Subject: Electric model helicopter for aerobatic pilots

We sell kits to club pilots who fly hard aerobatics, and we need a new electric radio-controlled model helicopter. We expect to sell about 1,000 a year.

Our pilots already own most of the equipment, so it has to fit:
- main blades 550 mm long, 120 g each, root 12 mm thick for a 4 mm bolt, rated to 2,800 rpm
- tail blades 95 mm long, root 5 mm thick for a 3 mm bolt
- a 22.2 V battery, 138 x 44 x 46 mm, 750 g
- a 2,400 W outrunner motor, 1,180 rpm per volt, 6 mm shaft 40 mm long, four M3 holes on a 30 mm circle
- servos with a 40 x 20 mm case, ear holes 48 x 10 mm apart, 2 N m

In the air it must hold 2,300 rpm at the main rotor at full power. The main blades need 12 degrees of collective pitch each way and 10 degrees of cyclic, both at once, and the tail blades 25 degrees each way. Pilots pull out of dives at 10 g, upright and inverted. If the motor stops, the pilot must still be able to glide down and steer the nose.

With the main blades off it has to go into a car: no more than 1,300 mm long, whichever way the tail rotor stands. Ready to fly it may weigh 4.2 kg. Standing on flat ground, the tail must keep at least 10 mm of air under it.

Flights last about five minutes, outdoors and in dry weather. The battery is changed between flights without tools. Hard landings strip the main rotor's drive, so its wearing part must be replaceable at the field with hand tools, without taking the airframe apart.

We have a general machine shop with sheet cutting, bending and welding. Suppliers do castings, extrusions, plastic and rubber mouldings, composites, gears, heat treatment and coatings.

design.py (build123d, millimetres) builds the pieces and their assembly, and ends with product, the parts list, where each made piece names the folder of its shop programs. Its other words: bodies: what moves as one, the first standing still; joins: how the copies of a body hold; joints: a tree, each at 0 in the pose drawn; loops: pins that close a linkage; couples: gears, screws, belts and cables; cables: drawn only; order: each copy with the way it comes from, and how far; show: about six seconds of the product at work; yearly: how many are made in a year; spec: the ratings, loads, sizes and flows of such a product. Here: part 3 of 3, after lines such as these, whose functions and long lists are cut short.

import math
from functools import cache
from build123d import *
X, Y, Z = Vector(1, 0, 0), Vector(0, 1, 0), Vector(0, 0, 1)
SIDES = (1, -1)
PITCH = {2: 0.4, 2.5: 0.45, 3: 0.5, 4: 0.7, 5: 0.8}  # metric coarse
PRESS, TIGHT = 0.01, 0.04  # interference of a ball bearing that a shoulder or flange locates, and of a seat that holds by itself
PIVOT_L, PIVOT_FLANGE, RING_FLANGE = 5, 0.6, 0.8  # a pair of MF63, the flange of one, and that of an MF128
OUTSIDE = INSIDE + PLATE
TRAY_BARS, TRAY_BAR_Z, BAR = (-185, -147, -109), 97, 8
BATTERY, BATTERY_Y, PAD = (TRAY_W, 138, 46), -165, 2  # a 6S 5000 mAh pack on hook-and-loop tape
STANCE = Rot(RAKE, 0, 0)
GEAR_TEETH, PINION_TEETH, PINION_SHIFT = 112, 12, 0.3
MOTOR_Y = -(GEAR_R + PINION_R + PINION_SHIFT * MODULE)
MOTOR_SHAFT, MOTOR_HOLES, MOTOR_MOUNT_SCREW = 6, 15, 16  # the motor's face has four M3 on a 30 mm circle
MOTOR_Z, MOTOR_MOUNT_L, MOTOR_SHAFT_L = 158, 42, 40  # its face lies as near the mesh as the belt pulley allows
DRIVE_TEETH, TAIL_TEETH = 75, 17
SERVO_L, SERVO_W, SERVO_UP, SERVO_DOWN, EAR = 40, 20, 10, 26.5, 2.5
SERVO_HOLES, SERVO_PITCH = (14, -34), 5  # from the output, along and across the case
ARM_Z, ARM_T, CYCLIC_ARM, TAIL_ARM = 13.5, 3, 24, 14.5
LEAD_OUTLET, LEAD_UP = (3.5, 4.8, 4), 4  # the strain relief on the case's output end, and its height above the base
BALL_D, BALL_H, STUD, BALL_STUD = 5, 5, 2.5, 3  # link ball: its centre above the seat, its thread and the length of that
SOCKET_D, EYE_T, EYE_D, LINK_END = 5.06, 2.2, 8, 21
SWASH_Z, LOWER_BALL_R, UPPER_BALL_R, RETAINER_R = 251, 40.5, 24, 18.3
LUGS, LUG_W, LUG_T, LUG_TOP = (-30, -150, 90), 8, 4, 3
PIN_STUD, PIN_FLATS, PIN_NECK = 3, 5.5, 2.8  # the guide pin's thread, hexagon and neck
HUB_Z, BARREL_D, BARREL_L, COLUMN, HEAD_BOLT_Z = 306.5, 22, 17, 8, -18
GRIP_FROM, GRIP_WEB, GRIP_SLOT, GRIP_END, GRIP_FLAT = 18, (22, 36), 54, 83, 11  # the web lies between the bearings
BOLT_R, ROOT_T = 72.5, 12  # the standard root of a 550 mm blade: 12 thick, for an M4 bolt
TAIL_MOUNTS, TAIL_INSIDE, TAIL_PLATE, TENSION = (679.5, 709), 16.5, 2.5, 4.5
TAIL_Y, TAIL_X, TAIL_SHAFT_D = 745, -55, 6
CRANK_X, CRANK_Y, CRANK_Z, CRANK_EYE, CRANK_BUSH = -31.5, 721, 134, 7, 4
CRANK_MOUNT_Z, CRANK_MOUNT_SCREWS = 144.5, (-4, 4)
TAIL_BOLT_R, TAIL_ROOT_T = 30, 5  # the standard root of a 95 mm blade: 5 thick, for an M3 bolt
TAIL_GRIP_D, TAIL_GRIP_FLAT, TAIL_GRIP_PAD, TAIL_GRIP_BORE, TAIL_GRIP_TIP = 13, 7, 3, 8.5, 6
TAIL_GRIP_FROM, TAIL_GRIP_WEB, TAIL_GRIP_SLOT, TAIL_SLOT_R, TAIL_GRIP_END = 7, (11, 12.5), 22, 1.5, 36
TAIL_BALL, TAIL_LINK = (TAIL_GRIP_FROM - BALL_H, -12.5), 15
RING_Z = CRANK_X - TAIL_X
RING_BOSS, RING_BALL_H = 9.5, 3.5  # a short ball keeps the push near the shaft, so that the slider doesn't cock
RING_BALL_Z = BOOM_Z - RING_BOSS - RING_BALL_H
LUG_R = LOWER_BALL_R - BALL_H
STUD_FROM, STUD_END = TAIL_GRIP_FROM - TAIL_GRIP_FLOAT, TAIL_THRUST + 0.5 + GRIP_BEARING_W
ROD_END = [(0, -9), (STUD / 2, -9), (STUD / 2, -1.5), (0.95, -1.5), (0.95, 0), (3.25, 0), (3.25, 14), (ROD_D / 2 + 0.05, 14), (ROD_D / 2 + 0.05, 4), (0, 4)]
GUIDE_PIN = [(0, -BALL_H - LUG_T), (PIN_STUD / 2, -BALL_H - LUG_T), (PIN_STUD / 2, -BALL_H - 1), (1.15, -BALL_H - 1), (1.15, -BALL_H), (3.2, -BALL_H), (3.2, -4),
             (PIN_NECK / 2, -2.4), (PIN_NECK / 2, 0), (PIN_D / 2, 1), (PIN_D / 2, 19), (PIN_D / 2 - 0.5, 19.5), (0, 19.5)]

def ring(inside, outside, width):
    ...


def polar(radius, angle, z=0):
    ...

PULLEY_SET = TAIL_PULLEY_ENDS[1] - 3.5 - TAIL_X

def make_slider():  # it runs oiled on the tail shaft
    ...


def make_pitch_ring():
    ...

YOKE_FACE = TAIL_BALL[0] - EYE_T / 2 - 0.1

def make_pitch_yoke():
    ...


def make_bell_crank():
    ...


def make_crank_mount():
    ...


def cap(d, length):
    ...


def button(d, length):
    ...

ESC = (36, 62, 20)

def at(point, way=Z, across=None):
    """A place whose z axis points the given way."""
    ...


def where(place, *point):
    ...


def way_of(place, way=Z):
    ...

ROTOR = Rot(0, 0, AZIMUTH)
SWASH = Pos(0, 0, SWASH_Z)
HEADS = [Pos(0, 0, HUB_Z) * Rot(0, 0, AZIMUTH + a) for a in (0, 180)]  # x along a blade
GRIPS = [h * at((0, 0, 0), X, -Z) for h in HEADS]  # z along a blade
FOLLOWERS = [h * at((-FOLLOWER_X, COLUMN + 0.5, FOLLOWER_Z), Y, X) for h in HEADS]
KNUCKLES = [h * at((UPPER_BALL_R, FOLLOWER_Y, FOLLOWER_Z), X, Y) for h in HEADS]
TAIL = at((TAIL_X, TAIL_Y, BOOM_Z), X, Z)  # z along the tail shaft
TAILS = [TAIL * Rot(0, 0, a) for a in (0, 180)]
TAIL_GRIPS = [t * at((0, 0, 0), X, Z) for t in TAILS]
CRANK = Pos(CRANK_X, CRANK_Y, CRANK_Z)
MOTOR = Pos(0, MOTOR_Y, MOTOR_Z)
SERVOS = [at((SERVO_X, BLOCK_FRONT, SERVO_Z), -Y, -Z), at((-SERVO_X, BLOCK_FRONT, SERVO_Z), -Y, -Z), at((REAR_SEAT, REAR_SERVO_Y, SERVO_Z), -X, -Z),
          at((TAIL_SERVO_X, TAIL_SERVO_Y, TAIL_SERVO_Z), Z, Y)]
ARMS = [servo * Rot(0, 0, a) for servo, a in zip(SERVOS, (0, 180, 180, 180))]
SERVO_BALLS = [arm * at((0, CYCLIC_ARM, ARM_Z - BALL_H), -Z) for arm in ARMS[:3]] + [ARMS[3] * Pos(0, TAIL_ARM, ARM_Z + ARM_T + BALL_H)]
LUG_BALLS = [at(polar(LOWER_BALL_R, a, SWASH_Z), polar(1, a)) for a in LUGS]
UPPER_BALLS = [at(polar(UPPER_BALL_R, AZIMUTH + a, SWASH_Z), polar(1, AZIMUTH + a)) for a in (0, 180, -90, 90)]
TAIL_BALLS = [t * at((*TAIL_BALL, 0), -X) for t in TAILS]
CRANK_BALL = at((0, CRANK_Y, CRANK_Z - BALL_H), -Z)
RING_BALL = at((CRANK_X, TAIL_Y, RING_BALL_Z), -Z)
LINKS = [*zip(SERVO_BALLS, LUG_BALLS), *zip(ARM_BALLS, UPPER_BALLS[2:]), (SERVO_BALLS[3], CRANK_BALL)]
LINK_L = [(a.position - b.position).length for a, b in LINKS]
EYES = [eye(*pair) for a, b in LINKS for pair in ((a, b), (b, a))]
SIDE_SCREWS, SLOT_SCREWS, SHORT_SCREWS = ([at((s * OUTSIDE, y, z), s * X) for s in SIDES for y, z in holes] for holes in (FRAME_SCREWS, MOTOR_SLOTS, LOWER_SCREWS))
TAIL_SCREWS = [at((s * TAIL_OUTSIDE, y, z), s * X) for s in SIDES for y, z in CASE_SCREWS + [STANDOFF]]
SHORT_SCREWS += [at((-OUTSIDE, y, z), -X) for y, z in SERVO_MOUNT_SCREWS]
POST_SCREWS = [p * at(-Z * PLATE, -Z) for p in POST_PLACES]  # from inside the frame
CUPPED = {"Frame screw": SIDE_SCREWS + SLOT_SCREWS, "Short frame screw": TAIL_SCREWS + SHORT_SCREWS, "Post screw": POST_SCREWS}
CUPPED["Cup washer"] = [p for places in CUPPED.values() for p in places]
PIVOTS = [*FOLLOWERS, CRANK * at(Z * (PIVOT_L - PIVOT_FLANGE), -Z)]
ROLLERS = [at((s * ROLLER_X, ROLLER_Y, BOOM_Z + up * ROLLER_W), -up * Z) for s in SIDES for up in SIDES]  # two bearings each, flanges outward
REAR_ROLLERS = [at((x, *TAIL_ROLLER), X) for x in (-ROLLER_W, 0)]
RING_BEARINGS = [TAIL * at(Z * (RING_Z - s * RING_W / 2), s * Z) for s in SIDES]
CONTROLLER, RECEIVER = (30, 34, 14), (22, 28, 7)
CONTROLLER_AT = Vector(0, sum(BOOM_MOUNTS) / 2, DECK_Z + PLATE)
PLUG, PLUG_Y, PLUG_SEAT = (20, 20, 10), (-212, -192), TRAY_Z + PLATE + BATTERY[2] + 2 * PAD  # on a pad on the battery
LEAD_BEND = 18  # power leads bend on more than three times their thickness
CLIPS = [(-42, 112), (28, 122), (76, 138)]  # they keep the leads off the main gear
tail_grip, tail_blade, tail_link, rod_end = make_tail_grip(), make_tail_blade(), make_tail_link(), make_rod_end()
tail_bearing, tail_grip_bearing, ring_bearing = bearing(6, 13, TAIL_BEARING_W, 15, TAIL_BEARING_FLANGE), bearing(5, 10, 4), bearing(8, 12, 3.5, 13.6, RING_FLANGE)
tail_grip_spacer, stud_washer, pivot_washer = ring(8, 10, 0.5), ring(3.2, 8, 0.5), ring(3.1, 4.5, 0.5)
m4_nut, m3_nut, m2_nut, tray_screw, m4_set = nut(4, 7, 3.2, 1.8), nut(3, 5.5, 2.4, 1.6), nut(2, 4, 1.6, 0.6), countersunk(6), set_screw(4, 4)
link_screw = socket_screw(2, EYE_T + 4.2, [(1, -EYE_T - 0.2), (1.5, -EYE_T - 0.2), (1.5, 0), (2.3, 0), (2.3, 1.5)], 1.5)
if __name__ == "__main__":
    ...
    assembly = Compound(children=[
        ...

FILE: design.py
        *[g * Pos(0, 0, STUD_END) * stud_washer for g in TAIL_GRIPS],  # Stud washer
        *[g * Pos(0, 0, STUD_END + 0.5) * button(3, 6) for g in TAIL_GRIPS],  # Stud screw
        *[t * tail_blade for t in TAILS],  # Tail blade
        *[t * at((TAIL_BOLT_R, 0, -TAIL_GRIP_FLAT), -Z) * cap(3, 20) for t in TAILS],  # Tail bolt
        *[t * Pos(TAIL_BOLT_R, 0, TAIL_GRIP_FLAT) * m3_nut for t in TAILS],  # Tail nut
        TAIL * make_slider(),  # Slider-1
        TAIL * Pos(0, 0, TAIL_LINK) * make_pitch_yoke(),  # Pitch yoke-1
        TAIL * Pos(0, 0, RING_Z) * make_pitch_ring(),  # Pitch ring-1
        *[p * ring_bearing[0] for p in RING_BEARINGS],  # Ring bearing inner
        *[p * ring_bearing[1] for p in RING_BEARINGS],  # Ring bearing outer

        *[t * at((*TAIL_BALL, 0), X, Z) * tail_link for t in TAILS],  # Tail link
        *[t * at((YOKE_FACE + EYE_T + 0.2, TAIL_BALL[1], TAIL_LINK), X) * link_screw for t in TAILS],  # Link screw
        CRANK * make_bell_crank(),  # Bell crank-1
        Pos(CRANK_X, TAIL_Y, RING_BALL_Z - CRANK_BUSH / 2) * ring(BALL_D + 0.05, CRANK_EYE + TIGHT, CRANK_BUSH),  # Crank bush-1
        PIVOTS[2] * Pos(0, 0, PIVOT_L + 0.5) * cap(3, 12),  # Crank screw-1
        Pos(0, CRANK_Y, CRANK_MOUNT_Z) * make_crank_mount(),  # Crank mount-1
        *[at((-TAIL_INSIDE, CRANK_Y + y, CRANK_MOUNT_Z), X) * button(2.5, 8) for y in CRANK_MOUNT_SCREWS],  # Crank mount screw
    ])
    assembly.move(STANCE)


# ---------------------------------------------------------------- product

ALUMINIUM, SHAFT_STEEL, NYLON = "aluminium 6061-T6", "hardened shaft steel", "PA6"
LAMINATE = "phenolic laminate"
AIRFRAME = ["Frame side", "Battery tray", "Fin", "Tail plate"]
SHELL = "ASA"
MADE = {
    (LAMINATE, "black plastic"): ["Controller tray", "Belt flange"],
    (ALUMINIUM, "black anodised"): [*AIRFRAME, "Lower block", "Upper block", "Motor mount", "Frame spacer", "Tray bar", "Skid mount", "Boom mount", "Roller bar",
                                    "Servo mount", "Swash guide", "Boom", "Tail mount", "Crank mount"],
    (ALUMINIUM, "aluminium"): ["Canopy post", "Gear hub", "Drive pulley", "Upper ring", "Lower ring", "Head block", "Main grip", "Grip arm",
                               "Follower arm", "Tail standoff", "Roller post", "Long spacer", "Short spacer", "Tail grip", "Pitch yoke", "Pitch ring",
                               "Bell crank"],
    (SHAFT_STEEL, "steel"): ["Spindle", "Tail shaft"],
    ("alloy steel 42CrMo4", "blackened steel"): ["Main shaft", "Clutch sleeve", "Guide pin", "Tail hub", "Rod end"],
    ("case-hardening steel 16MnCr5", "blackened steel"): ["Pinion"],
    ("brass C360", "brass"): ["Slider", "Rod sleeve"],
    ("acetal (POM)", "white plastic"): ["Main gear"],
    ("PA6-GF30", "white plastic"): ["Left skid", "Right skid"],
    (NYLON, "black plastic"): ["Follower link", "Tail link", "Rod guide"],
    (SHELL, "white plastic"): ["Canopy"],
}
STANDARD = {  # screws are class 12.9 or 10.9, and those without a locknut take medium threadlocker
    "ISO4762 M2x12": ["Knuckle screw"], "ISO4762 M2.5x6": ["Arm screw"], "ISO4762 M2.5x8": ["Roller post screw"],
    "ISO4762 M3x6": ["Boom screw"], "ISO4762 M3x8": ["Short frame screw", "Gear screw"],
    "ISO4762 M3x10": ["Frame screw", "Post screw", "Tail clamp screw"], "ISO4762 M3x12": ["Boom clamp screw", "Motor screw", "Crank screw"],
    "ISO4762 M3x20": ["Follower screw"], "ISO4762 M4x16": ["Roller screw"], "ISO4762 M5x10": ["Spindle screw"],
    "ISO7380 M2.5x8": ["Crank mount screw"], "ISO7380 M3x5": ["Retaining screw"], "ISO7380 M3x6": ["Controller screw", "Stud screw"], "ISO7380 M3x8": ["Servo screw"],
    "ISO7380 M3x10": ["Pulley screw", "Guide screw", "Skid screw"], "ISO10642 M3x6": ["Tray screw"],
    "ISO4026 M4x4": ["Set screw"], "ISO10511 M2": ["Knuckle nut"], "ISO10511 M3": ["Tail nut"],
    "ISO10511 M4": ["Cross nut", "Blade nut"], "TAPPING 2.2x9.5": ["Rod guide screw"], "ORING 8x3": ["Damper"],
    "BEARING 6800": ["Main bearing inner", "Main bearing outer"], "BEARING 685": ["Rear roller inner", "Rear roller outer"],
}
SHANKED = {"Blade bolt": (4, 30, 20.5), "Cross bolt": (4, 22, 14), "Tail bolt": (3, 20, 13)}  # thread, length and plain shank: no thread lies in shear
BEARINGS = {"Swash bearing": "6705, 25 x 32 x 4", "Grip bearing": "MR148, 8 x 14 x 4", "Pivot bearing": "MF63, flanged, 3 x 6 x 2.5",
            "Tail bearing": "F686ZZ, shielded, flanged, 6 x 13 x 5", "Tail grip bearing": "MR105ZZ, shielded, 5 x 10 x 4",
            "Ring bearing": "MF128, flanged, 8 x 12 x 3.5", "Roller": "F634ZZ, shielded, flanged, 4 x 16 x 5"}


def thread(male, d, start, end):
    return {"male": male, "d": d, "pitch": PITCH[d], "from": start, "to": end}


def unit(name, material="steel", finish="steel", **more):
    return {"bought": name, "material": material, "finish": finish, **more}


def rod_threads(centres):
    half = round(centres) / 2 - LINK_END + 8
    return [thread(True, STUD, Z * half * s, Z * (half - 10) * s) for s in SIDES]


SERVO_NAME = "digital brushless servo 40 x 20, metal gears, 6 V, 2 N m, with arm"
MOTOR_NAME = "brushless outrunner motor 4320, 1180 KV, 22.2 V, 2400 W, shaft 6 x 40"
LINK_BALL = unit("link ball 5 mm, M2.5 stud", threads=[thread(True, STUD, -Z * BALL_H, -Z * (BALL_H + BALL_STUD))])
UNITS = {
    # balanced composite blades come from a blade maker, by length and root
    "Main blade": unit("carbon rotor blade 550 mm, flybarless, nose-weighted to 27% of the chord, bushed root 12 x 4, rated 2800 rpm, from a matched pair",
                       "carbon fibre", "black plastic", grams=120),
    "Tail blade": unit("carbon tail rotor blade 95 mm, bushed root 5 x 3, from a matched pair", "carbon fibre", "black plastic", grams=5),
    "Pushrod": unit("pultruded carbon tube 5 x 3, cut to length", "carbon fibre", "black plastic", grams=11.5),
    **{name: unit(f"shanked socket screw M{d} x {length}, plain for {plain}, class 12.9", finish="blackened steel", threads=[thread(True, d, -Z * plain, -Z * length)])
       for name, (d, length, plain) in SHANKED.items()},
    **{f"{name} {part}": unit(f"ball bearing {size}") for name, size in BEARINGS.items() for part in ("inner", "outer")},
    **{f"{name} thrust {part}": unit(f"thrust ball bearing {size}, greased") for name, size in (("Grip", "F8-14M, 8 x 14 x 4"), ("Tail", "F5-10M, 5 x 10 x 4"))
       for part in ("inboard", "outboard")},
    **{name: unit("spherical plain bearing GE10C, 10 x 19 x 9") for name in ("Swash ball", "Swash race")},
    **{name: unit(f"shim ring {size}") for name, size in (("Head shim", "8 x 12 x 1"), ("Grip spacer", "11.5 x 14 x 0.5"), ("Tail grip spacer", "8 x 10 x 0.5"),
                                                         ("Pivot washer", "3 x 4.5 x 0.5"), ("Shaft shim", "10 x 16 x 0.2"))},
    **{f"{name} ball": LINK_BALL for name in ("Servo", "Lower", "Upper", "Arm", "Tail")},
    "Ring ball": unit("link ball 5 mm, short, M2.5 stud", threads=[thread(True, STUD, -Z * RING_BALL_H, -Z * (RING_BALL_H + BALL_STUD))]),
    **{name: unit(SERVO_NAME, "aluminium", "aluminium", grams=5, threads=[thread(False, STUD, (0, reach, ARM_Z), (0, reach, ARM_Z + ARM_T))])
       for name, reach in (("Cyclic arm", CYCLIC_ARM), ("Tail arm", TAIL_ARM))},
    "Servo": unit(SERVO_NAME, "PA6-GF30", "black plastic", grams=65),
    "Motor stator": unit(MOTOR_NAME, "aluminium", "black anodised", grams=190,
                         threads=[thread(False, 3, polar(MOTOR_HOLES, a), polar(MOTOR_HOLES, a, 6.5)) for a in range(45, 360, 90)]),
    "Motor bell": unit(MOTOR_NAME, "steel", "grey anodised", grams=150),
    **{name: unit("sprag clutch bearing CSK15, 15 x 35 x 11, 17 N m") for name in ("Clutch inner", "Clutch outer")},
    "Belt": unit("timing belt HTD 3M, 6 wide, endless, 546 teeth, 1638 long", "rubber", "black rubber", flexible=True),
    "Tail pulley": unit("timing pulley HTD 3M, 17 teeth, 6 mm belt, bore 6", "aluminium", "aluminium",
                        threads=[thread(False, 4, (0, 3, PULLEY_SET + TAIL_X), (0, 6.5, PULLEY_SET + TAIL_X))]),
    "Ball link": unit("ball link for a 5 mm ball, M2.5", NYLON, "black plastic", threads=[thread(False, STUD, Z * LINK_END, Z * (LINK_END - 10))]),
    "Servo rod": unit("link rod M2.5 x 42", threads=rod_threads(LINK_L[0])),
    "Turnbuckle": unit("turnbuckle M2.5 x 30, flats 3", threads=rod_threads(LINK_L[3])),  # one of its threads is left-handed
    "Link screw": unit("shoulder screw 3 x 2.4, M2", threads=[thread(True, 2, -Z * (EYE_T + 0.2), -Z * (EYE_T + 4.2))]),
    "Retaining ring": unit("spiral retaining ring for a 25 mm shaft, 0.5 thick", "spring steel", flexible=True),
    "Crank bush": unit("plain bush 5 x 7 x 4", NYLON, "white plastic"),
    "Cup washer": unit("cup washer M3", "aluminium", "aluminium"),
    "Spindle washer": unit("washer 5.3 x 10 x 1, 300 HV"),
    "Stud washer": unit("washer 3.2 x 8 x 0.5, 300 HV"),
    "Grommet": unit("rubber grommet for an 8 mm hole, 8 x 5, 1.5 mm panel", "rubber", "black rubber", flexible=True),
    "Strap": unit("hook-and-loop strap 20 x 250", "fabric", "black fabric", flexible=True),
    "Fastening tape": unit("self-adhesive hook-and-loop tape 44 wide, both halves", "fabric", "black fabric"),
    "Fastening pad": unit("self-adhesive hook-and-loop pad 24 x 44, both halves", "fabric", "black fabric"),
    "Cable clip": unit("self-adhesive cable clip for an 8 mm bundle", NYLON, "black plastic"),
    "Plug": unit("two-pole battery connector, 5 mm contacts, 120 A, plug and socket", NYLON, "blue plastic", grams=7),
    "Battery": unit("lithium polymer battery, 6 cells, 22.2 V, 5000 mAh, 50C", "plastic", "dark grey plastic", grams=750),
    "Speed controller": unit("brushless speed controller 130 A, 6S, with governor, start lock until the throttle is closed, motor speed output, 6 V regulator and overload, overheat and low-voltage cut-off", "aluminium", "black anodised", grams=130),
    "Flight controller": unit("flybarless flight controller with gyros, motor speed input and overspeed cut-off, 6 V", "ABS", "black plastic", grams=20),
    "Receiver": unit("2.4 GHz serial receiver", "ABS", "black plastic", grams=5),
}
PIECES = {**{name: {"folder": name.lower().replace(" ", "_"), "material": material, "finish": finish} for (material, finish), names in MADE.items() for name in names},
          **{name: {"bought": size} for size, names in STANDARD.items() for name in names}, **UNITS}
for name in ("Canopy", "Ball link", "Follower link", "Tail link"):  # the links are stiff but for their eyes, which spring over the balls
    PIECES[name]["flexible"] = True
PIECES["Guide pin"]["threads"] = [thread(True, PIN_STUD, Z * GUIDE_PIN[2][1], Z * GUIDE_PIN[0][1])]
PIECES["Lower ring"]["threads"] = [thread(False, PIN_STUD, polar(LUG_R, LUGS[2]), polar(LUG_R - LUG_T, LUGS[2]))]
PIECES["Rod end"]["threads"] = [thread(True, STUD, Z * ROD_END[2][1], Z * ROD_END[0][1])]


def of(names, *numbers):
    """Copies by name and number: of("Nut, Bolt", 1, 2). Without a number, the first."""
    return [f"{name}-{k}" for name in names.split(", ") for k in numbers or (1,)]


def upto(names, last, first=1):
    return of(names, *range(first, last + 1))


def pairs(a, b, how):
    return [[p, q, how] for p, q in zip(a, b * len(a) if len(b) == 1 else b)]


def stood(vector):
    """A point or a direction of the airframe, as that stands on its skids."""
    return where(STANCE, Vector(vector))


def joint(name, kind, on, place, way=Z, **more):
    return {"name": name, "type": kind, "on": on, "moves": name, "at": stood(place.position), "axis": stood(way_of(place, way)), **more}


def ball_loop(between, ball):
    return {"between": between, "type": "ball", "at": stood(ball.position)}


def slot_loop(between, point):
    return {"between": between, "type": "slot", "at": stood(point), "axis": stood(Y), "along": stood(Z)}


def put(copies, way=None, travel=30, **more):
    return {"put": copies, **({"from": stood(way), "travel": travel} if way else {}), **more}


def group(name, *steps):
    return {"group": name, "steps": list(steps)}


def lead(d, colour, *points):
    ways = [(Vector(b) - Vector(a)).normalized() for a, b in zip([points[0], *points], [*points[1:], points[-1]])]
    return {"d": d, "finish": f"{colour} rubber", "through": [["frame", stood(p), stood(w)] for p, w in zip(points, ways)]}


def bent(*corners):
    """Points along a power lead that rounds each corner."""
    path = FilletPolyline(*corners, radius=LEAD_BEND).wire()
    return [path @ (k / 30) for k in range(31)]


TWO = (1, 2)
BODIES = {
    "frame": of("Frame side", 1, 2),
    "motor": of("Motor bell, Pinion, Set screw"),
    # as under power: without it gear, hub and outer clutch ring stand while the rotor runs on; the spindle rocks 2 degrees in its dampers
    "rotor": of("Main shaft, Shaft shim, Main gear, Gear hub, Clutch inner, Clutch outer, Clutch sleeve, Drive pulley, Belt flange, Head block, Spindle")
    + upto("Main bearing inner, Cross bolt, Cross nut, Head shim, Grip thrust outboard, Spindle washer, Spindle screw, Follower screw", 2)
    + upto("Gear screw", 6) + upto("Pulley screw", 3) + upto("Damper, Grip bearing inner, Pivot bearing inner, Pivot washer", 4),
    "swash ball": of("Swash ball"),
    "lower ring": of("Lower ring, Swash bearing outer, Guide pin") + upto("Retaining screw", 3) + upto("Lower ball", 2),
    "upper ring": of("Upper ring, Swash race, Swash bearing inner, Retaining ring") + upto("Upper ball", 4),
    "tail rotor": of("Tail shaft, Tail pulley, Long spacer, Short spacer, Tail hub") + of("Set screw", 2, 3) + upto("Tail grip bearing inner", 4)
    + upto("Tail bearing inner, Tail thrust outboard, Stud washer, Stud screw", 2),
    "slider": of("Slider, Pitch yoke") + upto("Ring bearing inner, Link screw", 2),
    "pitch ring": of("Pitch ring, Ring ball") + upto("Ring bearing outer", 2),
    "crank": of("Bell crank, Crank bush") + of("Pivot bearing outer", 5, 6) + of("Tail ball", 3),
    "tail servo": of("Tail arm") + of("Servo ball", 4),
    "pushrod": of("Pushrod, Rod sleeve") + upto("Rod end", 2) + of("Ball link", 11, 12),
}

JOINTS = [
    joint("motor", "hinge", "frame", MOTOR),
    joint("rotor", "hinge", "frame", Pos(0, 0, HUB_Z)),
    joint("tail rotor", "hinge", "frame", TAIL),
    joint("swash ball", "slide", "frame", SWASH, range=[-13, 13]),  # up to the head block; the flight controller keeps the servos short of that
    joint("upper ring", "ball", "swash ball", SWASH),
    joint("lower ring", "hinge", "upper ring", SWASH),
    joint("tail servo", "hinge", "frame", ARMS[3], range=[-33, 33], holds_by=["Servo-4", "Tail arm-1"]),
    joint("pushrod", "ball", "tail servo", EYES[10]),
    joint("crank", "hinge", "frame", CRANK),
    joint("slider", "slide", "tail rotor", TAIL * Pos(0, 0, RING_Z), range=[-6.1, 6.1]),
    joint("pitch ring", "hinge", "slider", TAIL * Pos(0, 0, RING_Z)),
]
LOOPS = [ball_loop(["pushrod", "crank"], CRANK_BALL), slot_loop(["crank", "pitch ring"], RING_BALL.position),
         slot_loop(["frame", "lower ring"], (0, 0.4, SWASH_Z))]
for name, places in (("Roller", ROLLERS), ("Rear roller", REAR_ROLLERS)):
    for k, place in enumerate(places, 1):
        BODIES[f"{name.lower()} {k}"] = of(f"{name} outer", k)
        JOINTS.append(joint(f"{name.lower()} {k}", "hinge", "frame", place))
for k in (1, 2, 3):
    BODIES[f"servo {k}"] = of("Cyclic arm, Servo ball", k)
    BODIES[f"servo link {k}"] = of("Servo rod", k) + of("Ball link", 2 * k - 1, 2 * k)
    JOINTS += [joint(f"servo {k}", "hinge", "frame", ARMS[k - 1], range=[-42, 42], holds_by=of("Servo, Cyclic arm", k),
                     after={f"servo {n}": 0 for n in (1, 2, 3) if n != k}),  # the other two hold their lugs
               joint(f"servo link {k}", "ball", f"servo {k}", EYES[2 * k - 2])]
    LOOPS.append(ball_loop([f"servo link {k}", "lower ring"], LUG_BALLS[k - 1]))
for i, k in enumerate(TWO):
    both = (2 * k - 1, 2 * k)
    BODIES |= {
        f"grip {k}": of("Main grip, Grip arm, Arm ball, Grip spacer, Grip thrust inboard, Blade bolt, Blade nut", k) + of("Grip bearing outer, Arm screw", *both),
        f"blade {k}": of("Main blade", k),
        f"tail blade {k}": of("Tail blade", k),
        f"head link {k}": of("Turnbuckle", k) + of("Ball link", 2 * k + 5, 2 * k + 6),
        f"follower {k}": of("Follower arm", k) + of("Pivot bearing outer", *both),
        f"follower link {k}": of("Follower link, Knuckle screw, Knuckle nut", k),
        f"tail grip {k}": of("Tail grip, Tail ball, Tail grip spacer, Tail thrust inboard, Tail bolt, Tail nut", k) + of("Tail grip bearing outer", *both),
        f"tail link {k}": of("Tail link", k),
    }
    JOINTS += [joint(f"grip {k}", "hinge", "rotor", GRIPS[i] * Pos(0, 0, GRIP_WEB[0])),
               joint(f"blade {k}", "hinge", f"grip {k}", HEADS[i] * Pos(X * BOLT_R), range=[-102, 99], holds_by=of("Main grip, Main blade", k)),
               joint(f"head link {k}", "ball", f"grip {k}", EYES[6 + 2 * i]),
               joint(f"follower {k}", "hinge", "rotor", FOLLOWERS[i]),
               joint(f"follower link {k}", "hinge", f"follower {k}", KNUCKLES[i], X),
               joint(f"tail grip {k}", "hinge", "tail rotor", TAIL_GRIPS[i] * Pos(0, 0, TAIL_GRIP_WEB[0])),
               joint(f"tail blade {k}", "hinge", f"tail grip {k}", TAILS[i] * Pos(X * TAIL_BOLT_R), range=[-80, 92], holds_by=of("Tail grip, Tail blade", k)),
               joint(f"tail link {k}", "hinge", "slider", TAILS[i] * Pos(*TAIL_BALL, TAIL_LINK), X)]
    LOOPS += [ball_loop([f"{link} {k}", body], ball)
              for link, body, ball in (("head link", "upper ring", UPPER_BALLS[2 + i]), ("follower link", "upper ring", UPPER_BALLS[i]),
                                       ("tail link", f"tail grip {k}", TAIL_BALLS[i]))]

JOINS = [
    *pairs(of("Main bearing outer", *TWO), of("Lower block, Upper block"), "press"), ["Crank bush-1", "Bell crank-1", "press"], ["Retaining ring-1", "Upper ring-1", "snap"],
    *pairs(upto("Grip bearing outer", 4), of("Main grip", 1, 1, 2, 2), "press"), *pairs(upto("Tail grip bearing outer", 4), of("Tail grip", 1, 1, 2, 2), "press"),
    *pairs(upto("Pivot bearing outer", 6), of("Follower arm", 1, 1, 2, 2) + of("Bell crank", 1, 1), "press"),
    *pairs(of("Ring bearing outer", *TWO), of("Pitch ring"), "press"), *pairs(of("Swash race, Swash bearing inner"), of("Upper ring"), "press"),
    ["Swash bearing outer-1", "Lower ring-1", "press"], ["Pitch yoke-1", "Slider-1", "press"],
    ["Clutch outer-1", "Gear hub-1", "press"], ["Clutch inner-1", "Clutch sleeve-1", "press"],
    # push fits, size on size: shaft and studs slide in by hand, and the balls locate these rings
    *pairs(of("Tail bearing inner", *TWO), of("Tail shaft"), "press"), *pairs(upto("Tail grip bearing inner", 4), of("Tail hub"), "press"),
    ["Fastening pad-1", "Battery-1", "glue"], *pairs(of("Plug", *TWO), of("Fastening pad"), "rests"),  # the plug clings by hook and loop
    *pairs(of("Boom mount, Tail mount", *TWO) + of("Rod guide"), of("Boom"), "clamp"), ["Head block-1", "Main shaft-1", "clamp"],
    *pairs(of("Rod end", *TWO) + of("Rod sleeve"), of("Pushrod"), "glue"),  # epoxy
    *pairs(of("Tail bearing outer", *TWO), of("Fin, Tail plate"), "glue"), *pairs(of("Rear roller inner", *TWO), of("Roller post"), "glue"),  # retaining compound
    *pairs(upto("Grommet", 4), of("Canopy"), "glue"), *pairs(upto("Grommet", 4), upto("Canopy post", 4), "snap"),
    *pairs(of("Strap", *TWO), of("Battery"), "tie"), *pairs(of("Strap", *TWO), of("Battery tray"), "tie"),  # the battery also clings to the tape
    ["Fastening tape-1", "Battery tray-1", "glue"], *pairs(upto("Cable clip", 3), of("Frame side", 2), "glue"),
    ["Flight controller-1", "Controller tray-1", "glue"], *pairs(of("Receiver", *TWO), of("Frame side", *TWO), "glue"),  # adhesive tape
]


def grip_steps(k, name, bearing_name, way):
    return [put(of(name, k)), put(of(f"{bearing_name} inner, {bearing_name} outer", 2 * k - 1), -way), put(of(f"{bearing_name} inner, {bearing_name} outer", 2 * k), way, 60)]


def rotor_steps(k):
    out, side = way_of(HEADS[k - 1], X), way_of(HEADS[k - 1], Y)
    both = (2 * k - 1, 2 * k)
    return [put(of("Damper", both[0]), out, 50), put(of("Damper", both[1]), out, 50), put(of("Head shim", k), out, 50),
            group(f"grip {k}", *grip_steps(k, "Main grip", "Grip bearing", out), put(of("Grip arm", k), -side), put(of("Arm screw", *both), -side), put(of("Arm ball", k), -out)),
            put([f"@grip {k}"], out, 60), put(of("Grip spacer", k), out, 60), put(of("Grip thrust inboard, Grip thrust outboard", k), out, 60),
            put(of("Spindle washer", k), out, 60), put(of("Spindle screw", k), out, 60),
            group(f"follower {k}", put(of("Follower arm", k)), *[put(of("Pivot bearing inner, Pivot bearing outer", n), -s * side) for n, s in zip(both, SIDES)],
                  put(of("Follower link", k), -Z), put(of("Knuckle screw", k), -side), put(of("Knuckle nut", k), side)),
            put(of("Pivot washer", both[0]), side), put([f"@follower {k}"], side), put(of("Pivot washer", both[1]), side), put(of("Follower screw", k), side)]


def tail_rotor_steps(k):
    out = way_of(TAILS[k - 1], X)
    return [group(f"tail grip {k}", *grip_steps(k, "Tail grip", "Tail grip bearing", out), put(of("Tail ball", k), -out)), put([f"@tail grip {k}"], out, 40),
            put(of("Tail grip spacer", k), out), put(of("Tail thrust inboard, Tail thrust outboard", k), out), put(of("Stud washer", k), out), put(of("Stud screw", k), out)]


def link_steps(k, travel=10):
    rod, along = f"Servo rod-{k}" if k < 4 else f"Turnbuckle-{k - 3}", way_of(EYES[2 * k - 2])
    return [group(f"link {k}", put([rod]), put(of("Ball link", 2 * k - 1), -along), put(of("Ball link", 2 * k), along)), put([f"@link {k}"], way_of(LINKS[k - 1][1]), travel)]


def side_steps(k, way):
    return [group(f"side {k}", put(of("Frame side", k)), put(of("Canopy post", 2 * k - 1, 2 * k), way), *screw_steps(POST_SCREWS, -way),
                  put(of("Receiver", k), way)), put([f"@side {k}"], way, 60)]


def screw_steps(places, way):
    """Cup washers, then screws, at those of the places that face one way."""
    return [put([f"{name}-{k}" for name in names for k, p in enumerate(CUPPED[name], 1) if p in places and way_of(p).dot(way) > 0], way)
            for names in (["Cup washer"], ["Frame screw", "Short frame screw", "Post screw"])]


ACROSS, ROD_WAY = way_of(ROTOR, Y), way_of(EYES[10])
# The main shaft is slipped through both bearings to line the blocks up while their screws and the servos' are tightened, and is drawn out again
# Follower links, tail links and the pushrod's ends snap sideways onto their balls once their groups are in place
ORDER = [
    put(of("Lower block")), put(of("Main bearing inner, Main bearing outer"), -Z),
    group("upper block", put(of("Upper block")), put(of("Main bearing inner, Main bearing outer", 2), Z)),
    *[step for k in (3, 1, 2) for step in (put(of("Servo, Cyclic arm", k), way_of(SERVOS[k - 1]), 50), put(of("Servo ball", k), way_of(SERVO_BALLS[k - 1]), 10))],
    put(["@upper block"], Z),
    *[put(upto("Servo screw", 4 * k, 4 * k - 3), way_of(SERVOS[k - 1])) for k in (3, 1, 2)],
    *side_steps(2, -X),
    group("rollers", put(of("Roller bar")), *[put(of("Roller inner, Roller outer", k), -Z) for k in (1, 2, 3, 4)], put(of("Roller screw", *TWO), -Z)), put(["@rollers"], X, 70),
    group("tail servo", put(of("Servo", 4) + of("Tail arm")), put(of("Servo ball", 4), Z), put(of("Servo mount", *TWO), Z), put(upto("Servo screw", 16, 13), -Z)),
    put(["@tail servo"], X, 60),
    put(of("Frame spacer, Skid mount, Boom mount", *TWO) + upto("Tray bar", 3), X, 70), *screw_steps(SIDE_SCREWS + SHORT_SCREWS, -X),
    put(of("Boom"), Y, 70), put(of("Boom screw", 5, 6), Z), put(of("Boom clamp screw", *TWO), X),
    *side_steps(1, X), *screw_steps(SIDE_SCREWS + SHORT_SCREWS, X),
    # gear and pulley go in, and come out for a new gear, through the closed frame's window
    group("gear", put(of("Gear hub")), put(of("Clutch inner, Clutch outer"), -Z)),
    group("sleeve", put(of("Clutch sleeve")), put(of("Drive pulley"), -Z, 40), put(of("Belt flange"), Z), put(upto("Pulley screw", 3), Z), put(["@gear"], -Z, 40),
          put(of("Main gear"), -Z), put(upto("Gear screw", 6), -Z)),
    group("shaft", put(of("Main shaft")), put(of("Shaft shim"), -Z, 110)),
    put(["@sleeve"], X, 100), put(of("Belt"), in_place="threaded"),  # drawn through the boom and looped over the pulley before the shaft goes in
    put(["@shaft"], Z, 110), put(of("Cross bolt"), -ACROSS, 23), put(of("Cross nut"), ACROSS, 8),
    group("motor", put(of("Motor mount")), put(of("Motor stator, Motor bell"), Z, 50), put(upto("Motor screw", 4), -Z), put(of("Pinion"), -Z, 40), put(of("Set screw"), X)),
    put(["@motor"], -Y, 80), *screw_steps(SLOT_SCREWS, X), *screw_steps(SLOT_SCREWS, -X),
    put(of("Left skid, Right skid"), -Z), put(upto("Skid screw", 8), -Z),
    put(of("Battery tray, Controller tray"), Z), put(upto("Tray screw", 10), Z), put(of("Fastening tape"), Z), put(of("Speed controller"), -Z), put(upto("Controller screw", 4), -Z),
    put(of("Flight controller"), Z), put(upto("Cable clip", 3), -X),
    group("swashplate", put(of("Lower ring")), put(of("Swash bearing inner, Swash bearing outer"), -Z), put(upto("Retaining screw", 3), -Z),
          group("upper ring", put(of("Upper ring")), put(of("Swash ball, Swash race"), Z), *[put(of("Upper ball", k + 1), way_of(p), 10) for k, p in enumerate(UPPER_BALLS)]),
          put(["@upper ring"], Z), put(of("Retaining ring"), -Z),
          *[put([name], way_of(p), 10) for name, p in zip(of("Lower ball", *TWO) + of("Guide pin"), LUG_BALLS)], *link_steps(3, 25)),
    put(["@swashplate"], Z, 120), put(of("Swash guide"), Y), put(of("Guide screw", *TWO), Z, 10),
    group("head", put(of("Head block")), put(of("Spindle"), way_of(HEADS[0], X), 70), *rotor_steps(1), *rotor_steps(2)),
    put(["@head"], Z, 60), put(of("Cross bolt", 2), ACROSS), put(of("Cross nut", 2), -ACROSS),
    *[step for k in (1, 2, 4, 5) for step in link_steps(k)],
    group("pushrod", put(of("Pushrod")), put(of("Rod sleeve"), -ROD_WAY, 300), put(of("Rod guide"), -ROD_WAY, 300), put(of("Rod end"), -ROD_WAY), put(of("Rod end", 2), ROD_WAY)),
    put(["@pushrod"], Y, 650),
    put(of("Tail mount"), Y, 50), put(of("Tail mount", 2), Y), put(of("Tail clamp screw, Boom screw", *TWO), X), put(of("Boom screw", 3, 4), -X),
    group("right plate", put(of("Tail plate")), put(of("Tail bearing inner, Tail bearing outer", 2), X), put(of("Crank mount"), -X), put(of("Crank mount screw", *TWO), X)),
    put(["@right plate"], -X),
    group("rear roller", put(of("Roller post")), *[put(of("Rear roller inner, Rear roller outer", k), X) for k in TWO]), put(["@rear roller"] + of("Tail standoff"), X, 40),
    *screw_steps(TAIL_SCREWS, -X), put(of("Roller post screw", 2), -X),
    group("slider", put(of("Pitch ring")), *[put(of("Ring bearing inner, Ring bearing outer", k), -s * X) for k, s in zip(TWO, SIDES)], put(of("Slider"), X), put(of("Pitch yoke"), -X),
          put(of("Ring ball"), -Z), *[put(of(name, k), way_of(TAILS[k - 1], X)) for k in TWO for name in ("Tail link", "Link screw")]),
    group("tail rotor", put(of("Tail hub")), put(of("Tail shaft"), X), put(of("Set screw", 3), -Y), *tail_rotor_steps(1), *tail_rotor_steps(2), put(["@slider"], X, 70)),
    put(["@tail rotor"], -X, 60), put(of("Long spacer"), X, 40), put(of("Tail pulley"), X, 40), put(of("Set screw", 2), -Y, 6), put(of("Short spacer"), X),
    group("fin", put(of("Fin")), put(of("Tail bearing inner, Tail bearing outer"), -X)), put(["@fin"], X),
    *screw_steps(TAIL_SCREWS, X), put(of("Roller post screw"), X),
    group("crank", put(of("Bell crank")), *[put(of("Pivot bearing inner, Pivot bearing outer", k), s * Z) for k, s in zip((5, 6), SIDES)],
          put(of("Crank bush"), Z), put(of("Tail ball", 3), -Z)),
    put(of("Pivot washer", 5), -Z), put(["@crank"], -Z), put(of("Pivot washer", 6), -Z), put(of("Crank screw"), -Z),
    put(of("Ball link", 11), -ROD_WAY, 10), put(of("Ball link", 12), ROD_WAY, 10), put(of("Rod guide screw"), -X),
    *[put(of("Main blade", k), way_of(HEADS[k - 1], X), 40) for k in TWO], put(of("Blade bolt", *TWO), Z, 40), put(of("Blade nut", *TWO), -Z),
    *[put(of("Tail blade", k), way_of(TAILS[k - 1], X)) for k in TWO], put(of("Tail bolt", *TWO), -X), put(of("Tail nut", *TWO), X, 7),
    put(of("Battery"), -Y, 150), put(of("Strap", *TWO), in_place="wound"), put(of("Fastening pad"), Z), put(of("Plug", 2), Z), put(of("Plug"), -Y),
    group("canopy", put(of("Canopy")), put(of("Grommet", *TWO), X), put(of("Grommet", 3, 4), -X)), put(["@canopy"], -Y, 400),
]

FRONT, SOCKETS = BATTERY_Y - BATTERY[1] / 2, CONTROLLER_AT + (0, -CONTROLLER[1] / 2, 7)
ESC_ENDS, PLUG_Z = [TRAY_BARS[1] + s * ESC[1] / 2 for s in SIDES], PLUG_SEAT + PLUG[2] / 2
PLUG_ENDS = (PLUG_Y[0] - PLUG[1] / 2, PLUG_Y[1] + PLUG[1] / 2)
LOOP_Y, LOOP_Z, PHASE_Y = FRONT - LEAD_BEND - 1, PLUG_Z - 2 * LEAD_BEND - 1, MOTOR_Y - 24.5
SUPPLY = [bent((5, FRONT, LOOP_Z), (5, LOOP_Y, LOOP_Z), (5, LOOP_Y, PLUG_Z), (5, PLUG_ENDS[0], PLUG_Z)),
          bent((5, PLUG_ENDS[1], PLUG_Z), (5, -171, PLUG_Z), (43, -145, 161), (32, -199, 105), (13, -197, 80), (13, ESC_ENDS[1], 80))]
# leads to the flight controller from the speed controller, the four servos and the two receivers, without their plugs
CLIPPED = [(-OUTSIDE - 5.5, y, z) for y, z in CLIPS]
OUTLETS = [where(servo, (SERVO_L + sum(SERVO_HOLES) + LEAD_OUTLET[0]) / 2, 0, LEAD_UP - SERVO_DOWN) for servo in SERVOS]
SERVO_LEADS = [[(-14, ESC_ENDS[0], 80), (-20, -80, 84), (-35, -62, 102), *CLIPPED, (-37, 88, 152), (-33, 86, 176)],
               *[[outlet + 2 * Y - Z / 2, (s * 19, 20, 170.5), (s * 19.5, 36, 170.5), (s * 19, 60, 180)] for outlet, s in zip(OUTLETS, SIDES)],
               [OUTLETS[2] + (1.4, 2.4, 0), (34, 42, 173), (31, 76, 184)],
               [OUTLETS[3] + 1.75 * Y, (-16, 100, 84), (-35, 96, 88), (-38, 70, 104), (-37, 64, 126), Vector(CLIPPED[2]) + 1.3 * X, (-35, 86, 152), (-35, 84, 178)],
               *[[(s * 33, 9, 198), (s * 39, 25, 192), (s * 30, 72, 189)] for s in SIDES]]
CORES = [(-1.2, "black"), (0, "red"), (1.2, "orange")]
SIGNALS = [*zip(SERVO_LEADS, (-9, 3, -3, 9, -12, 6, -6), [CORES] * 7),
           ([Vector(p) - 1.3 * X for p in SERVO_LEADS[0]], -10.5, CORES)]  # the regulator's second lead, whose third core carries the motor's speed
CABLES = [  # battery to plug to speed controller, motor phases and signal leads
    *[lead(5.5, colour, *[(s * x, y, z) for x, y, z in points]) for points in SUPPLY for s, colour in zip(SIDES, ("red", "black"))],
    *[lead(4, "black", *bent((x, ESC_ENDS[0], 82), (x, PHASE_Y, 82), (x, PHASE_Y, MOTOR_Z + 2.5))) for x in (-4.2, 0, 4.2)],
    *[lead(1.2, colour, *[Vector(p) + Z * z for p in (*points, SOCKETS + (x, -10, 0), SOCKETS + (x, 0, 0))]) for points, x, cores in SIGNALS for z, colour in cores],
]


def sticks(collective, roll, elevator, yaw):
    """Servo angles: 14 of collective gives 12 degrees of pitch; 22 of roll or 25.5 of elevator gives 12.5 of cyclic."""
    front = collective + elevator / 2
    return {"servo 1": roll + front, "servo 2": roll - front, "servo 3": elevator - collective, "tail servo": yaw}


product = {
    "name": "Radio-controlled model helicopter",
    "yearly": 1000,
    "pieces": PIECES, "bodies": BODIES, "joins": JOINS, "joints": JOINTS, "loops": LOOPS, "order": ORDER, "cables": CABLES,
    "couples": [{"follows": "rotor", "drive": "motor", "ratio": -PINION_TEETH / GEAR_TEETH, "between": ["Main gear-1", "Pinion-1"]},
                {"follows": "tail rotor", "drive": "rotor", "ratio": DRIVE_TEETH / TAIL_TEETH, "between": ["Tail pulley-1", "Drive pulley-1"], "belt": "Belt-1"}],
    "show": [{"move": sticks(16.5, 0, 0, 33), "seconds": 0.8}, {"move": sticks(-16.5, 0, 0, -33), "seconds": 1}, {"move": sticks(0, 22, 0, 0), "seconds": 0.6},
             {"move": sticks(0, 0, 25.5, 0), "seconds": 0.6}, {"move": sticks(8, 0, 0, 12), "seconds": 0.5},
             {"move": {**sticks(8, 0, 0, 12), "motor": 6720}, "seconds": 3, "steady": True}],
    "spec": {"grams": 3300, "volts": 22.2, "watts": 2400,  # loads: full power at 2,550 rpm, a pull-out at 10 g, full tail thrust
             "loads": [{"joint": "rotor", "newton_metres": 9}, {"on": "Head block-1", "newtons": 360, "way": stood(Z), "at": stood(Z * HUB_Z)},
                       {"on": "Tail hub-1", "newtons": 45, "way": X, "at": stood(TAIL.position)}]},
}
